Mechanics and fitters keep telling us the same thing: a straight pry bar is fine until the handle hits a pipe or a frame, and then they're stuck. I want a pry bar whose head can be swung to another angle and locked there, so they can work round whatever is in the way. They'll shift engines with it, tension belts, line up steelwork and lift machines onto shims. Plan on 20,000 a year at a middle price: a proper trade tool, but not a luxury one.

It has to lie in a 560 mm tool drawer with the head straightened, and weigh no more than 1.7 kg. The head should go from nearly straight to folded back past a right angle, at least 90° in all, in steps of 30° or less. Locked, it shouldn't wobble more than 2°. One gloved hand should release the lock with no more than 25 N, but never by accident while someone is pulling hard on the bar. I want the hand's force multiplied at least two and a half times at the tip, and the tip has to start in a 3 mm gap. People will throw their whole weight on it, so take 1,000 N on the very end of the handle, in any setting, without it letting go or being damaged. It'll live among oil, grit and wet floors. It should hang on a 5 mm shop hook, and the sharp end mustn't cut hands or gouge other tools in the drawer.

We have a machine shop, a welding bay and an assembly line. Outside we use the usual hand-tool suppliers: castings, forgings, sintered parts, stampings, tube, plastics, springs, fasteners, heat treatment and plating.

**Design reasoning**

**What the lock has to hold**

The hard case is 1,000 N on the end of the handle. With the butt 399 mm behind the pivot, that is 399 N m about the joint. I size for 475 N m, which leaves about a fifth in hand. A firm 500 N pull at the middle of the grip, 318 mm from the pivot, gives only 159 N m.

The length follows from the leverage. The toe reaches 108 mm from the pivot. When the bar rests on the heel of the head, the heel first touches down some 13 mm or more ahead of the pivot, so the hand works on 331 mm against 108 mm, or three times. A handle that used up the whole 560 mm would only add weight and raise the moment in the lock.

**Locking a swinging head**

A friction clamp would allow any angle. But at 399 N m, with two faces at a mean radius of 20 mm and friction of 0.15, it needs 399 / (2 × 0.15 × 0.02) = 66.5 kN of clamping. No gloved hand gives that without a wrench.

A pin pushed sideways through holes in the hub would carry the load. To bear over the hub's full 17 mm thickness, though, it must be drawn more than 17 mm to release, and it then stands out from the side of the tool.

I choose a pawl that slides radially into notches in the rim of a 60 mm hub. Its nose enters 4 mm, and 5 mm of thumb travel clears the rim by 1 mm. Five notches 25° apart set the blade from 15° to 115° off straight.

**Keeping 17 kN on a small tooth**

The nose bears about 28.5 mm from the pivot, so 475 N m becomes 475 / 0.0285 = 16.7 kN. The notches run right through the hub and the nose is as tall as the hub is thick. That gives about 35 mm² of flank and some 480 MPa; half the height would double it. A rocking pawl can't lift so tall a nose out, which is why this one slides.

The notches are 7.5 mm wide at the rim, leaving teeth of 5.6 mm. They are 4.5 mm deep with 2 mm root radii. I estimate 1,150 to 1,300 MPa at the tooth roots, against a yield near 1,350 MPa at 47 HRC. This needs a test.

The flanks lean 6°. The nose therefore wedges in without play and stops 0.5 mm short of the notch floor. Friction at the flank and at the wall behind the pawl holds it in if the coefficient exceeds about 0.05; greased steel gives about 0.1. At a 500 N pull the thumb would then need some 500 N to drag the nose out.

**The fork and the pawl's well**

The hub runs in a 17.3 mm gap in a fork 28 mm thick, which leaves cheeks of 5.35 mm. Two 6.5 mm cross holes round the corners at the root of the gap. Behind the hub, a deep well backs the pawl at the same height as the notch, so the load doesn't roll it over. The well has a 4 mm drain.

The pawl is 11.05 mm wide in an 11.2 mm slot. A 4 mm cross pin passes through a long slot in it, keeps it in and ends its stroke. That pin carries no prying load.

**A handle that bends the stiff way**

The shank is a flat bar, 23 mm wide in the plane of the swing and 10 mm thick. With the load at the butt, the bar sees 326 N m where it starts to thicken. Over a section modulus of about 770 mm³ that is 420 MPa. A round bar of equal strength would be 20 mm thick and take about two fifths more steel. Under the grip the bar continues as a 19 × 8 mm tang, stressed much the same.

The tang runs on round the hanging eye to 2.5 mm short of the butt. If it stopped ahead of the eye, the last 15 mm of the grip would have no steel inside and would give under a load placed there. The webs beside the eye are 3.8 mm wide and 19 mm apart. At 475 N m the butt takes 1,190 N, 12 mm from the middle of the eye, which loads each web with 1,190 × 12 / 19 = 750 N, some 30 MPa. With their own bending they stay below 100 MPa.

**Heel and toe**

The toe is 2 mm thick at its edge and about 13 mm wide. It is bevelled at 15° on its back only, almost in line with the heel, so both rest on the floor together and the load sits on a low ramp. With the whole tip load of 475 / 0.108 = 4.4 kN on the edge, the worst section is 7.5 mm back, where the toe is 4 mm thick: 6 × 4,400 × 7.5 / (13 × 4²) = 950 MPa.

**Steel, plastic and how each is made**

Shank and head are 42CrMo4, drop forged. At 20,000 a year the dies are worth having, and the outlines change too much for bar stock. Forging asks for a flat parting plane, 5° of draft, rounded edges and stock on the hub faces. The fork gap, slot, eye and bores are cut while the steel is soft. The notches are broached, indexed from the bore. The shank is satin chromed and baked; the head is blackened.

The pawl is investment cast in the same steel, because its pin slot, hump and ribs come with the casting. The nose is milled and the sides are ground.

The pivot is a shoulder rivet in 23MnB4, cold headed and zinc plated, with only its journal hardened so that the tail can be riveted. Its shoulder stands on the lower cheek, and the dome stays 0.3 mm clear of its spot face, so riveting can't pinch the hub. In a proof test with the handle clamped and only the tip loaded, the pawl and tip loads add up to about 21 kN on it. Half of that on the 8.9 mm tail is 170 MPa of shear.

The grip is TPE moulded over the tang and through four holes in it, and it lines the eye. A TPE cap pushes onto the toe.

**Bought in**

The cross pin is a coiled spring pin, ISO 8750, 4 × 28, which needs only a drilled hole. The pawl spring is coiled from 0.7 mm stainless wire, 5.5 mm outside, with ten active coils. That gives 1.9 N/mm: 7.6 N locked and 17 N at full stroke, where it is 11 mm long and still clear of its solid 8.4 mm.

**Putting it together**

The grip is moulded onto the plated shank. The greased head slides into the fork, the pivot goes in from the pawl side and its tail is riveted. The pawl and its spring are lowered into the well together, and the coiled pin is driven through. All five settings are tried, samples are proof loaded, and the cap goes on.

**Against the brief**

- Length, 560 mm: met, 506 mm bare and about 509 mm with the cap.
- Mass, 1.7 kg: met, 1.47 kg.
- Range and steps: met, 100° in steps of 25°.
- Wobble, 2°: met. About 0.4 mm of play at pivot and pawl, over 28.5 mm, is 0.8°.
- Release, 25 N: to be tested. The spring takes 17 N at full stroke, and friction in the slot comes on top. If that exceeds 8 N, the spring must be softer.
- No accidental release: to be tested, as it rests on the friction of greasy flanks. Should the nose creep out, they must lean less than 6°.
- Leverage, 2.5 times: met, about 3.
- 3 mm gap: met, with a 2 mm edge.
- 1,000 N on the handle's end: to be tested. The tang takes the load at the butt. I expect the lock to hold, but the edges of the flank contact will yield slightly and bed in. The brief allows no damage, so the flanks need more area, or the buyer must agree to the bedding in. The fork and well may reach 950 MPa at 475 N m, and the shank's hardness must be set to suit.
- 5 mm hook: met, with a 7 × 13 mm eye.
- Covered tip: met with the cap on, as it covers the last 20 mm of the toe.
- Oil, grit and wet: to be tested. The joint is open, and the blackened head and pawl need oiling.
- Middle price: not costed.

Three more points stay open. The lock is weaker than the bar, so no pipe may go over the handle. Someone will still try, so the flat of the bar says NO PIPE in forged letters, 8 mm high and 0.5 mm proud. That won't stop everyone, so how the lock gives way under overload must be worked out before release. The load can slide off the 15° ramp when friction falls below tan 15° = 0.27, as it does on oily steel. The instructions must therefore say to chock the load against sliding, and to keep hands out from under it until blocks carry it. Among oil that isn't enough: the smooth inside of the toe needs teeth or grooves, which aren't in the model yet. And changing the angle takes two hands, one on the pawl and one on the head.

design.py (build123d, millimetres) builds the pieces and their assembly, and ends with product, the parts list, where each made piece names the folder of its shop programs. Its other words: bodies: what moves as one, the first standing still; joins: how the copies of a body hold; joints: a tree, each at 0 in the pose drawn; after: joints that move first; holds_by: the pair that keeps a setting, or hand, or load; loose: taken away before the rest moves; stops: copies that meet at the end of a range; springs: their two ends; order: each copy with the way it comes from, and how far; show: about six seconds of the product at work; stands: false if it is held, hung or bolted down; set: formed after fitting; in_place: wound, tied or threaded where it sits; yearly: how many are made in a year; spec: the ratings, loads, sizes and flows of such a product.

FILE: design.py
"""Indexing pry bar: a forged head swings in the fork of the shank, and a thumb pawl locks it at five angles."""
from math import cos, radians, sin, sqrt, tan

from build123d import *


# Shank, head and grip lie about their parting plane z = 0, with the pivot at the origin.
# An outline is a list of corners: (along, across, radius).
DRAFT, FORGE_R = 5, 3

# Head, with its blade along +x
HUB_R, HUB_T = 30, 17
PIVOT_D = 11
HUB_FROM, HUB_TO = 145, 312  # the round part of the rim
HEEL_RUN, HEEL_R, BACK_X, BACK_R, THROAT_RUN, THROAT_R = 34, 17, 20, 45, 30, 50
TIP_X, TIP_W, BACK_ANGLE, HEAD_R = 108, 5, 9, 2
FORGED_HUB_T, TIP_T = 20, 13
# The toe under the cap is straight inside and bevelled on its back only, in line with the heel: the load rides a low ramp.
TOE_X, TOE_Y, TOE_R, EDGE_W, BEVEL_ANGLE = 96, 8, 60, 2, 15
SETTINGS, PITCH, FOLD = 5, 25, 115  # FOLD: from straight ahead to the tightest setting
NOTCH_W, NOTCH_START = 7.5, 180 + FOLD - (SETTINGS - 1) * PITCH  # width at the rim
NOTCH_DEPTH, ROOT_R = 4.5, 2
FLANK_ANGLE = 6  # the nose seats on both flanks without play, and friction holds it there under load
SWING = [-21, 153.6]  # throat and heel meet the root of the fork

# Shank
BAR_W, BAR_T, CHEEK_W = 23, 10, 27
FORK_W, FORK_T = 30, 28
GAP, ROOT_X = HUB_T + 0.3, -32
RELIEF_D, RELIEF_X, RELIEF_Z = 6.5, -28.9, 5.5  # two cross holes round the corners of the gap's root
CHEEK_X, WIDE_X, FORK_X, TAPER_X, BLEND_R = -5, -20, -49, -125, 200
MOUTH_X, FLARE_X, FLARE_W, FLARE_T = -238, -218, 28, 13
TANG_X, TANG_END, TANG_W, TANG_T, TANG_R = -252, -396.5, 19, 8, 10  # on round the eye, so that the butt has steel inside
KEYS, KEY_X, KEY_PITCH, KEY_D = 4, -320, 30, 6  # holes in the tang that the grip is moulded through
# Warning on the flat of the bar: the lock is weaker than the bar. Each letter is a block less its cuts, in pen widths.
WARNING, WARNING_X, PEN, LETTER_RISE = "NO PIPE", -175, 1.6, 0.5
LETTER_W, LETTER_H, LETTER_PITCH = 4, 5, 5
LETTERS = {
    "N": [[(1, 0), (3, 0), (1, 3.2)], [(3, 5), (1, 5), (3, 1.8)]],
    "O": [[(1, 1), (3, 1), (3, 4), (1, 4)]],
    "P": [[(1, 0), (4, 0), (4, 2), (1, 2)], [(1, 3), (3, 3), (3, 4), (1, 4)]],
    "I": [[(0, 0), (1.5, 0), (1.5, 5), (0, 5)], [(2.5, 0), (4, 0), (4, 5), (2.5, 5)]],
    "E": [[(1, 1), (4, 1), (4, 2), (1, 2)], [(1, 3), (4, 3), (4, 4), (1, 4)]],
}
SWELL_FROM, SWELL_TO, SWELL_END, SWELL = -292, -306, -384, 4
PIN_X, PIN_Z = -40, 10
PIN_D, PIN_L, PIN_WALL = 4, 28, 0.8  # coiled pin ISO 8750, flush in an H12 through hole
PIN_GRIP = 0.04
HUMP_Z, HUMP_R, HUMP_RUN = 18.5, 8, 12
RECESS_X, RECESS_W, RECESS_Z, RECESS_R, RECESS_DRAFT = -94, 13.5, 4, 2, 10
DIMPLE_X, DIMPLE_L, DIMPLE_W, DIMPLE_DEPTH = -70, 11, 7, 0.8
SLOT_FROM, SLOT_TO, SLOT_W = -63, -14, 11.2
SLOT_R = 2.5  # the cutter's corner
PAD_FLOOR, TONGUE_FLOOR = 3, 11  # the slot's floors behind and in front of the pin
WELL_FROM, WELL_TO, DRAIN_D = -52, -30, 4  # centres of the slot's deep part, which backs the pawl over the hub's whole thickness

# Pawl, about its pin: x toward the hub, z up. The thumb draws it back, and a slot round the pin keeps it in and ends its stroke.
PAWL_W, PAWL_CHAMFER, PAWL_PLAY = SLOT_W - 0.15, 0.4, 0.15
STROKE, TAKE_UP, PIN_SLOT_W = 5, 0.8, PIN_D + 0.6  # the slot clears the free pin and lets a worn nose seat deeper
NOSE_L, NOSE_R, FLARE_R, TONGUE_R = 4, 1.5, 3.2, 1
PAD_X, PAWL_BACK, PAWL_FRONT, NOSE_X = -16, -7, 23.5, -PIN_X - HUB_R + NOSE_L
PAD_Z, FOOT_Z, TONGUE_Z = (floor + PAWL_PLAY - PIN_Z for floor in (PAD_FLOOR, -GAP / 2, TONGUE_FLOOR))
PAWL_SIDE = [(PAD_X, PAD_Z, 1), (PAWL_BACK, PAD_Z, 1), (PAWL_BACK, FOOT_Z, 1), (PAWL_FRONT, FOOT_Z, 0),
             (PAWL_FRONT, 3.5, 1), (1, 9.5, 11), (-8, 4.5, 5), (PAD_X, 6, 1.5)]
RIBS, RIB_X, RIB_Z, RIB_PITCH, RIB_R, RIB_L, RIB_SLOPE = 3, -12, 5.2, 2.4, 0.8, 9, -10  # on the pad

# Spring: it lies in a hole in the pawl's back and bears on the round end of the well
SPRING_D, WIRE, COILS, SPRING_FREE, SPRING_L = 5.5, 0.7, 10, 20, 16
POCKET_D, POINT_ANGLE, SPRING_Z = 6, 118, -1.5
SPRING_X = WELL_FROM - sqrt(SLOT_W**2 - SPRING_D**2) / 2
POINT_X = SPRING_X + SPRING_L + SPRING_D / 2 / tan(radians(POINT_ANGLE / 2)) - PIN_X

# Pivot: a solid shoulder rivet. Its shoulder stands on the lower cheek, so that riveting can't pinch the hub.
DOME_D, DOME_H, DOME_RIM, CORNER_R = 14, 3.5, 1, 0.3
DOME_Z, DOME_PLAY = FORK_T / 2 - 0.5, 0.3  # the dome's underside stays clear of the spot face, so that only the shoulder seats
SPOT_D, SPOT_Z = DOME_D + 0.5, DOME_Z - DOME_PLAY
JOURNAL_D, TAIL_HOLE = PIVOT_D - 0.1, 9
TAIL_D, RIVET_D, RIVET_H = TAIL_HOLE - 0.1, 12.5, 2  # the tail and its riveted end

# Grip
BUTT_X, GRIP_W, BUTT_W, GRIP_T, MOUTH_T, GRIP_R, BUTT_R = -399, 30, 26, 18, 16, 6, 12
FLUTE_FROM, FLUTE_TO, FLUTE_PITCH, FLUTE_R, FLUTE_DEPTH = -377, -254, 6.5, 3.5, 1.4
EYE_X, EYE_Y, EYE_L, EYE_W = -387, -SWELL / 2, 7, 13  # midway across the tang
EYE_LINING = 1.2  # of the grip, inside the tang's own hole
GATE_W, GATE_T = 4, 2.8  # flat land on the butt where the gate is cut off

# Tip cap, along +x from its mouth
CAP_DEPTH, CAP_WALL, CAP_R = 20, 1.4, 3
CAP_SQUEEZE, CAP_ROOM, HOLLOW_R = 0.4, 0.8, 0.6

LIFT = FORK_T / 2 + RIVET_H
PROOF_NM = 475  # about the pivot, borne at the tip


def outline(corners):
    """A face with each corner rounded to its own radius."""
    with BuildSketch() as sketch:
        Polygon(*[corner[:2] for corner in corners], align=None)
        for x, y, radius in corners:
            if radius:
                fillet(sketch.vertices().sort_by_distance((x, y, 0))[0], radius)
    return sketch.sketch


def other_side(corners):
    return [(x, -y, radius) for x, y, radius in reversed(corners)]


def drafted_body(plan, side, radius, square_ends=()):
    """The plan, drafted both ways from the parting and cut to the side view; edges round but for the ends at these x."""
    with BuildPart() as body:
        extrude(plan, amount=FORK_T * 0.75, taper=DRAFT)
        mirror(about=Plane.XY)
        with BuildSketch(Plane.XZ):
            add(outline(side))
        extrude(amount=2 * HUB_R, both=True, mode=Mode.INTERSECT)
        flats = body.faces().filter_by(lambda f: abs(f.normal_at().Z) > 0.5)
        rim = [e for f in flats for e in f.edges() if sum(e in g.edges() for g in flats) == 1]
        fillet([e for e in rim if all(abs(e.center().X - x) > 1 for x in square_ends)], radius)
    return body.part


def on_tangent(angle, run):
    """The point that lies run along the hub's tangent at this angle."""
    return tuple(Vector(HUB_R, run).rotate(Axis.Z, angle))[:2]


def blade_t(x):
    return TIP_T + (FORGED_HUB_T - TIP_T) * (TIP_X - max(x, BACK_X)) / (TIP_X - BACK_X)


def bevel_y(x):
    return TOE_Y + EDGE_W + (TIP_X - x) * tan(radians(BEVEL_ANGLE))


def notch_half(r):
    """Half the width between a notch's flanks, r out from the pivot."""
    return NOTCH_W / 2 - (HUB_R - r) * tan(radians(FLANK_ANGLE))


def warning():
    """The letters of the warning, side by side along the bar."""
    with BuildSketch() as sketch:
        for place, letter in enumerate(WARNING):
            if letter in LETTERS:
                with Locations((WARNING_X + (place - len(WARNING) / 2) * LETTER_PITCH * PEN, -LETTER_H * PEN / 2)):
                    Rectangle(LETTER_W * PEN, LETTER_H * PEN, align=(Align.MIN, Align.MIN))
                    for cut in LETTERS[letter]:
                        Polygon(*[(x * PEN, y * PEN) for x, y in cut], align=None, mode=Mode.SUBTRACT)
    return sketch.sketch


def shank_forging():
    edge = [(0, CHEEK_W / 2, 0), (CHEEK_X, CHEEK_W / 2, 60), (WIDE_X, FORK_W / 2, 60), (FORK_X, FORK_W / 2, BLEND_R),
            (TAPER_X, BAR_W / 2, BLEND_R), (FLARE_X, BAR_W / 2, 60), (MOUTH_X, FLARE_W / 2, 8), (TANG_X, TANG_W / 2, 15)]
    swell = -TANG_W / 2 - SWELL
    tang = [(TANG_END, TANG_W / 2, TANG_R), (TANG_END, swell, TANG_R), (SWELL_TO, swell, 15), (SWELL_FROM, -TANG_W / 2, 15)]
    with BuildSketch() as plan:
        add(outline(edge + tang + other_side(edge)))
        Circle(CHEEK_W / 2)
    hump = [(FORK_W, FORK_T / 2, 0), (PIN_X + HUMP_RUN, FORK_T / 2, HUMP_R), (PIN_X, HUMP_Z, HUMP_R),
            (PIN_X - HUMP_RUN, FORK_T / 2 - 0.5, HUMP_R)]
    bar = [(TAPER_X, BAR_T / 2, BLEND_R), (FLARE_X, BAR_T / 2, 100), (MOUTH_X, FLARE_T / 2, 15),
           (TANG_X, TANG_T / 2, 20), (TANG_END - 1, TANG_T / 2, 0)]
    belly = [(PIN_X, -FORK_T / 2, 100), (FORK_W, -FORK_T / 2, 0)]
    with BuildPart() as forging:
        add(drafted_body(plan.sketch, hump + bar + other_side(bar) + belly, FORGE_R))
        # thumb recess, with a shallow dimple in its floor
        with BuildSketch(Plane.XY.offset(RECESS_Z)):
            with Locations(((RECESS_X + FORK_X) / 2, 0)):
                RectangleRounded(FORK_X - RECESS_X, RECESS_W, RECESS_R)
        extrude(amount=FORK_T / 2, taper=-RECESS_DRAFT, mode=Mode.SUBTRACT)
        fillet(forging.faces(Select.LAST).filter_by(Plane.XY).sort_by_distance((DIMPLE_X, 0, RECESS_Z))[0].edges(), 1.5)
        with BuildSketch(Plane.XY.offset(RECESS_Z - DIMPLE_DEPTH)):
            with Locations((DIMPLE_X, 0)):
                RectangleRounded(DIMPLE_L, DIMPLE_W, 1)
        extrude(amount=2 * DIMPLE_DEPTH, taper=-30, mode=Mode.SUBTRACT)
        # warning, raised on the flat of the bar
        extrude(warning(), amount=BAR_T / 2 + LETTER_RISE)
    return forging.part


def keyed_forging():
    with BuildPart() as forging:
        add(shank_forging())
        with Locations((KEY_X, 0)), GridLocations(KEY_PITCH, 0, KEYS, 1):
            Hole(KEY_D / 2)
        # room for the hanging hole and its lining
        with BuildSketch():
            with Locations((EYE_X, EYE_Y)):
                SlotOverall(EYE_W + 2 * EYE_LINING, EYE_L + 2 * EYE_LINING, rotation=90)
        extrude(amount=TANG_T, both=True, mode=Mode.SUBTRACT)
    return forging.part


def make_shank():
    with BuildPart() as shank:
        add(keyed_forging())
        # fork gap with its rounded root, and the cross hole for the pawl pin
        with BuildSketch(Plane.XZ):
            for start, height in ((RELIEF_X, GAP), (ROOT_X, 2 * RELIEF_Z)):
                with Locations((start, 0)):
                    Rectangle(2 * HUB_R, height, align=(Align.MIN, Align.CENTER))
            with Locations((RELIEF_X, RELIEF_Z), (RELIEF_X, -RELIEF_Z)):
                Circle(RELIEF_D / 2)
            with Locations((PIN_X, PIN_Z)):
                Circle(PIN_D / 2)
        extrude(amount=FORK_W, both=True, mode=Mode.SUBTRACT)
        # pawl slot: shallow under the pad and the tongue, with a drained well between them
        for start, end, floor in ((SLOT_FROM, PIN_X, PAD_FLOOR), (PIN_X, SLOT_TO, TONGUE_FLOOR)):
            with BuildSketch(Plane.XY.offset(floor)):
                with Locations(((start + end) / 2, 0)):
                    RectangleRounded(end - start, SLOT_W, SLOT_R)
            extrude(amount=HUMP_Z, mode=Mode.SUBTRACT)
        with BuildSketch(Plane.XY.offset(-GAP / 2)):
            with Locations(((WELL_FROM + WELL_TO) / 2, 0)):
                SlotCenterToCenter(WELL_TO - WELL_FROM, SLOT_W)
        extrude(amount=FORK_T, mode=Mode.SUBTRACT)
        with Locations((WELL_FROM, 0)):
            Hole(DRAIN_D / 2)
        # spot face and bore for the rivet in the upper cheek, and the hole for its tail in the lower
        with Locations((0, 0, FORK_T / 2)):
            CounterBoreHole(PIVOT_D / 2, SPOT_D / 2, FORK_T / 2 - SPOT_Z, FORK_T / 2)
            Hole(TAIL_HOLE / 2)
    return shank.part


def head_forging():
    half_turn = (HUB_TO - HUB_FROM) / 2
    plan = [(*on_tangent(HUB_FROM, HUB_R * tan(radians(half_turn))), HUB_R), (*on_tangent(HUB_TO, THROAT_RUN), THROAT_R),
            (TOE_X, TOE_Y, TOE_R), (TIP_X, TOE_Y, 0), (TIP_X, TOE_Y + TIP_W, 0),
            (BACK_X, TOE_Y + TIP_W + (TIP_X - BACK_X) * tan(radians(BACK_ANGLE)), BACK_R), (*on_tangent(HUB_FROM, -HEEL_RUN), HEEL_R)]
    top = [(x, blade_t(x) / 2, radius) for x, radius in ((TIP_X + 1, 0), (BACK_X, BLEND_R), (-HUB_R - 1, 0))]
    return drafted_body(outline(plan), top + other_side(top), HEAD_R, square_ends=[TIP_X])


def notch_outline():
    flank = [(r, notch_half(r), radius) for r, radius in ((HUB_R - NOTCH_DEPTH, ROOT_R), (HUB_R + NOTCH_W, 0))]
    return outline(other_side(flank) + flank)


def make_head():
    with BuildPart() as head:
        add(head_forging())
        # both faces of the hub, and its bore
        Box(3 * TIP_X, 4 * HUB_R, HUB_T, mode=Mode.INTERSECT)
        Hole(PIVOT_D / 2)
        # notches
        notch = notch_outline()
        with BuildSketch():
            with PolarLocations(0, SETTINGS, NOTCH_START, SETTINGS * PITCH):
                add(notch)
        extrude(amount=HUB_T, both=True, mode=Mode.SUBTRACT)
        # bevel on the back of the toe
        with BuildSketch():
            start, end = TIP_X - 2 * CAP_DEPTH, TIP_X + 1
            Polygon((start, bevel_y(start)), (end, bevel_y(end)), (end, bevel_y(start)), align=None)
        extrude(amount=HUB_T, both=True, mode=Mode.SUBTRACT)
    return head.part


def beside_nose(stock=0):
    """The room round the nose, under the tongue. The flanks match a notch's, and flare to the pawl's full width."""
    root, tip = NOSE_X - NOSE_L - FLARE_R + stock, NOSE_X + stock
    flank = [(x, notch_half(-PIN_X - x) + stock, radius) for x, radius in ((tip, NOSE_R + stock), (root, FLARE_R - stock))]
    side = flank + [(root, PAWL_W, 0), (PAWL_FRONT + 2, PAWL_W, 0)]
    with BuildPart() as room:
        with BuildSketch(Plane.XY.offset(TONGUE_Z)):
            add(outline(side + other_side(side)))
        extrude(amount=2 * HUB_T, dir=(0, 0, -1))
        fillet(room.edges().group_by(Axis.Z)[-1].filter_by(lambda e: e.center().X < tip + 1 and abs(e.center().Y) < PAWL_W - 1), TONGUE_R)
    return room.part


def pawl_casting(stock=0):
    with BuildPart() as casting:
        with BuildSketch(Plane.XZ):
            add(outline(PAWL_SIDE))
            with Locations(((STROKE - TAKE_UP) / 2, 0)):
                SlotOverall(STROKE + TAKE_UP + PIN_D, PIN_SLOT_W, mode=Mode.SUBTRACT)
        extrude(amount=PAWL_W / 2 + stock, both=True)
        sides = casting.faces().filter_by(Plane.XZ)
        chamfer([edge for side in sides for edge in side.outer_wire().edges()], PAWL_CHAMFER + stock)
        add(beside_nose(stock), mode=Mode.SUBTRACT)
        # ribs for the thumb
        with BuildSketch(Plane.XZ):
            with Locations(Location((RIB_X, RIB_Z), RIB_SLOPE)), GridLocations(RIB_PITCH, 0, RIBS, 1):
                Circle(RIB_R)
        extrude(amount=RIB_L / 2, both=True)
    return casting.part


def make_pawl():
    with BuildPart() as pawl:
        add(pawl_casting())
        # drilled seat for the spring
        with BuildSketch(Plane.XY.offset(SPRING_Z - PIN_Z)):
            shoulder = POINT_X - POCKET_D / 2 / tan(radians(POINT_ANGLE / 2))
            Polygon((PAWL_BACK - 1, 0), (POINT_X, 0), (shoulder, POCKET_D / 2), (PAWL_BACK - 1, POCKET_D / 2), align=None)
        revolve(axis=Axis((0, 0, SPRING_Z - PIN_Z), (1, 0, 0)), mode=Mode.SUBTRACT)
    return pawl.part


def make_pivot_pin():
    top, shoulder, bottom = DOME_Z, -GAP / 2, -FORK_T / 2
    with BuildPart() as pin:
        with BuildSketch(Plane.XZ) as section:
            with BuildLine():
                Polyline((DOME_D / 2, top + DOME_RIM), (DOME_D / 2, top), (JOURNAL_D / 2, top), (JOURNAL_D / 2, shoulder), (TAIL_D / 2, shoulder),
                         (TAIL_D / 2, bottom), (RIVET_D / 2, bottom), (RIVET_D / 2, bottom - DOME_RIM))
                TangentArc((0, bottom - RIVET_H), (RIVET_D / 2, bottom - DOME_RIM), tangent=(1, 0))
                TangentArc((0, top + DOME_H), (DOME_D / 2, top + DOME_RIM), tangent=(1, 0))
                Line((0, top + DOME_H), (0, bottom - RIVET_H))
            make_face()
            fillet([section.vertices().sort_by_distance(at)[0] for at in ((JOURNAL_D / 2, top, 0), (TAIL_D / 2, shoulder, 0))], CORNER_R)
        revolve(axis=Axis.Z)
    return pin.part


def make_pawl_spring():
    with BuildPart() as spring:
        with BuildSketch():
            Circle(SPRING_D / 2)
            Circle(SPRING_D / 2 - WIRE, mode=Mode.SUBTRACT)
        extrude(amount=SPRING_L)
    return spring.part


def make_pawl_pin():
    with BuildPart() as pin:
        with BuildSketch():
            Circle((PIN_D + PIN_GRIP) / 2)
            Circle(PIN_D / 2 - PIN_WALL, mode=Mode.SUBTRACT)
        extrude(amount=PIN_L / 2, both=True)
    return pin.part


def grip_form():
    """The grip as the mould shapes it, with the tang's room still full."""
    swell = -GRIP_W / 2 - SWELL
    plan = [(MOUTH_X, GRIP_W / 2, 0), (SWELL_TO, GRIP_W / 2, 500), (BUTT_X, BUTT_W / 2, BUTT_R), (BUTT_X, -BUTT_W / 2 + 3, BUTT_R),
            (SWELL_END, swell + 1, BUTT_R), (SWELL_TO, swell, 20), (SWELL_FROM, -GRIP_W / 2, 15), (MOUTH_X, -GRIP_W / 2, 0)]
    top = [(MOUTH_X + 1, MOUTH_T / 2, 0), (FLUTE_TO, GRIP_T / 2, 100), (FLUTE_FROM, GRIP_T / 2, 80), (BUTT_X - 1, GRIP_R + 1, 0)]
    with BuildPart() as flute:
        with BuildSketch():
            SlotCenterToCenter(FLUTE_TO - FLUTE_FROM, 2 * FLUTE_R)
            split(bisect_by=Plane.XZ)
        revolve(axis=Axis.X)
    with BuildPart() as form:
        add(drafted_body(outline(plan), top + other_side(top), GRIP_R, square_ends=[MOUTH_X]))
        with Locations((BUTT_X + 1, 0)):
            Box(2, GATE_W, GATE_T)
        for side in (1, -1):
            # three flutes in each face
            with Locations(((FLUTE_FROM + FLUTE_TO) / 2, 0, side * (GRIP_T / 2 + FLUTE_R - FLUTE_DEPTH))):
                with GridLocations(0, FLUTE_PITCH, 1, 3):
                    add(flute.part, mode=Mode.SUBTRACT)
            # hanging hole
            with BuildSketch():
                with Locations((EYE_X, EYE_Y)):
                    SlotOverall(EYE_W, EYE_L, rotation=90)
            extrude(amount=side * GRIP_T, taper=-2, mode=Mode.SUBTRACT)
    return form.part


def make_grip():
    with BuildPart() as grip:
        add(grip_form())
        add(keyed_forging(), mode=Mode.SUBTRACT)
    return grip.part


def cap_form(wall):
    """The cap's outside; with no wall, its hollow, which pinches the blade above and below."""
    # mouth and end: (along the cap, along the blade, room inside the toe, room behind it)
    ends = ((0, TIP_X - CAP_DEPTH, 2 * CAP_ROOM, 0), (CAP_DEPTH + CAP_ROOM + wall, TIP_X, CAP_ROOM, 2 * CAP_ROOM))
    with BuildPart() as form:
        for x, on_blade, inside, behind in ends:
            low, high = TOE_Y - inside, bevel_y(on_blade) + behind
            with BuildSketch(Plane.YZ.offset(x)):
                with Locations(((low + high) / 2, 0)):
                    RectangleRounded(high - low + 2 * wall, blade_t(on_blade) + 2 * (wall or -CAP_SQUEEZE), CAP_R if wall else HOLLOW_R)
        loft()
        if wall:
            fillet(form.faces().sort_by(Axis.X)[-1].edges(), wall)
    return form.part


def make_tip_cap():
    with BuildPart() as cap:
        add(cap_form(CAP_WALL))
        add(cap_form(0), mode=Mode.SUBTRACT)
    return cap.part


head_place = Location((0, 0, LIFT), (0, 0, -FOLD))
cap_place = head_place * Location((TIP_X - CAP_DEPTH, 0, 0))
tip = (head_place * Location((TIP_X, TOE_Y, 0))).position
blade_way = [cos(radians(FOLD)), -sin(radians(FOLD)), 0]

if __name__ == "__main__":
    assembly = Compound(children=[
        Location((0, 0, LIFT)) * make_shank(),  # Shank-1
        Location((0, 0, LIFT)) * make_grip(),  # Grip-1
        head_place * make_head(),  # Head-1
        Location((0, 0, LIFT)) * make_pivot_pin(),  # Pivot pin-1
        Location((SPRING_X, 0, LIFT + SPRING_Z), (0, 90, 0)) * make_pawl_spring(),  # Pawl spring-1
        Location((PIN_X, 0, LIFT + PIN_Z)) * make_pawl(),  # Pawl-1
        Location((PIN_X, 0, LIFT + PIN_Z), (90, 0, 0)) * make_pawl_pin(),  # Pawl pin-1
        cap_place * make_tip_cap(),  # Tip cap-1
    ])

product = {
    "name": "Indexing pry bar",
    "yearly": 20000,

    "pieces": {
        "Shank": {"folder": "shank", "material": "alloy steel 42CrMo4", "finish": "satin chrome"},
        "Head": {"folder": "head", "material": "alloy steel 42CrMo4", "finish": "blackened steel"},
        "Pawl": {"folder": "pawl", "material": "alloy steel 42CrMo4", "finish": "blackened steel"},
        "Pivot pin": {"folder": "pivot_pin", "material": "bolt steel 23MnB4", "finish": "zinc steel", "set": True},
        "Pawl spring": {"folder": "pawl_spring", "material": "stainless steel 304", "finish": "stainless steel"},
        "Pawl pin": {"bought": f"coiled spring pin ISO 8750 {PIN_D} x {PIN_L}", "material": "stainless spring steel 301", "finish": "stainless steel", "grams": 1.7},
        "Grip": {"folder": "grip", "material": "TPE", "finish": "#2b2b2b plastic"},
        "Tip cap": {"folder": "tip_cap", "material": "TPE", "finish": "#f8662a plastic"},
    },
    "bodies": {"shank": ["Shank-1", "Grip-1", "Pivot pin-1", "Pawl pin-1", "Pawl spring-1"], "head": ["Head-1"], "pawl": ["Pawl-1"], "cap": ["Tip cap-1"]},
    "joins": [["Grip-1", "Shank-1", "overmould"], ["Pivot pin-1", "Shank-1", "stake"], ["Pawl pin-1", "Shank-1", "press"]],
    "joints": [
        {"name": "release", "type": "slide", "on": "shank", "moves": "pawl", "at": [PIN_X, 0, LIFT + PIN_Z], "axis": [-1, 0, 0], "range": [0, STROKE]},
        {"name": "index", "type": "hinge", "on": "shank", "moves": "head", "at": [0, 0, LIFT], "axis": [0, 0, 1], "range": SWING,
         "after": {"release": STROKE}, "holds_by": ["Pawl-1", "Head-1"]},
        {"name": "uncap", "type": "slide", "on": "head", "moves": "cap", "at": list(cap_place.position), "axis": blade_way, "range": [0, 2 * CAP_DEPTH], "loose": True},  # sticks by its squeeze
    ],
    "stops": [
        {"joint": "release", "at": 0, "between": ["Pawl-1", "Head-1"]},
        {"joint": "release", "at": STROKE, "between": ["Pawl-1", "Pawl pin-1"]},
        *[{"joint": "index", "at": end, "between": ["Head-1", "Shank-1"]} for end in SWING],
    ],
    "springs": [{"copy": "Pawl spring-1", "from": ["shank", [SPRING_X, 0, LIFT + SPRING_Z]], "to": ["pawl", [SPRING_X + SPRING_L, 0, LIFT + SPRING_Z]]}],

    "order": [
        {"put": ["Shank-1"]},
        {"put": ["Grip-1"], "in_place": "poured"},  # injection moulded round the tang
        {"put": ["Head-1"], "from": [1, 0, 0], "travel": 60},
        {"put": ["Pivot pin-1"], "from": [0, 0, 1], "travel": 35},
        {"group": "lock", "steps": [{"put": ["Pawl-1"]}, {"put": ["Pawl spring-1"], "from": [-1, 0, 0], "travel": 20}]},
        {"put": ["@lock"], "from": [0, 0, 1], "travel": 30},
        {"put": ["Pawl pin-1"], "from": [0, 1, 0], "travel": 30},
        {"put": ["Tip cap-1"], "from": blade_way, "travel": 25},
    ],
    "show": [
        {"move": {"release": STROKE}, "seconds": 0.5},
        {"move": {"index": 2 * PITCH}, "seconds": 1},
        {"move": {"release": 0}, "seconds": 0.5},
        {"move": {"release": STROKE}, "seconds": 0.7},
        {"move": {"index": 4 * PITCH}, "seconds": 1},
        {"move": {"release": 0}, "seconds": 0.5},
        {"move": {"uncap": 2 * CAP_DEPTH}, "seconds": 1.5},
    ],
    "stands": False,  # held in the hand
    "spec": {
        "loads": [{"on": "Head-1", "newtons": round(1000 * PROOF_NM / TIP_X), "at": list(tip), "way": [blade_way[1], -blade_way[0], 0]}],
        "grams": 1470,
    },
}
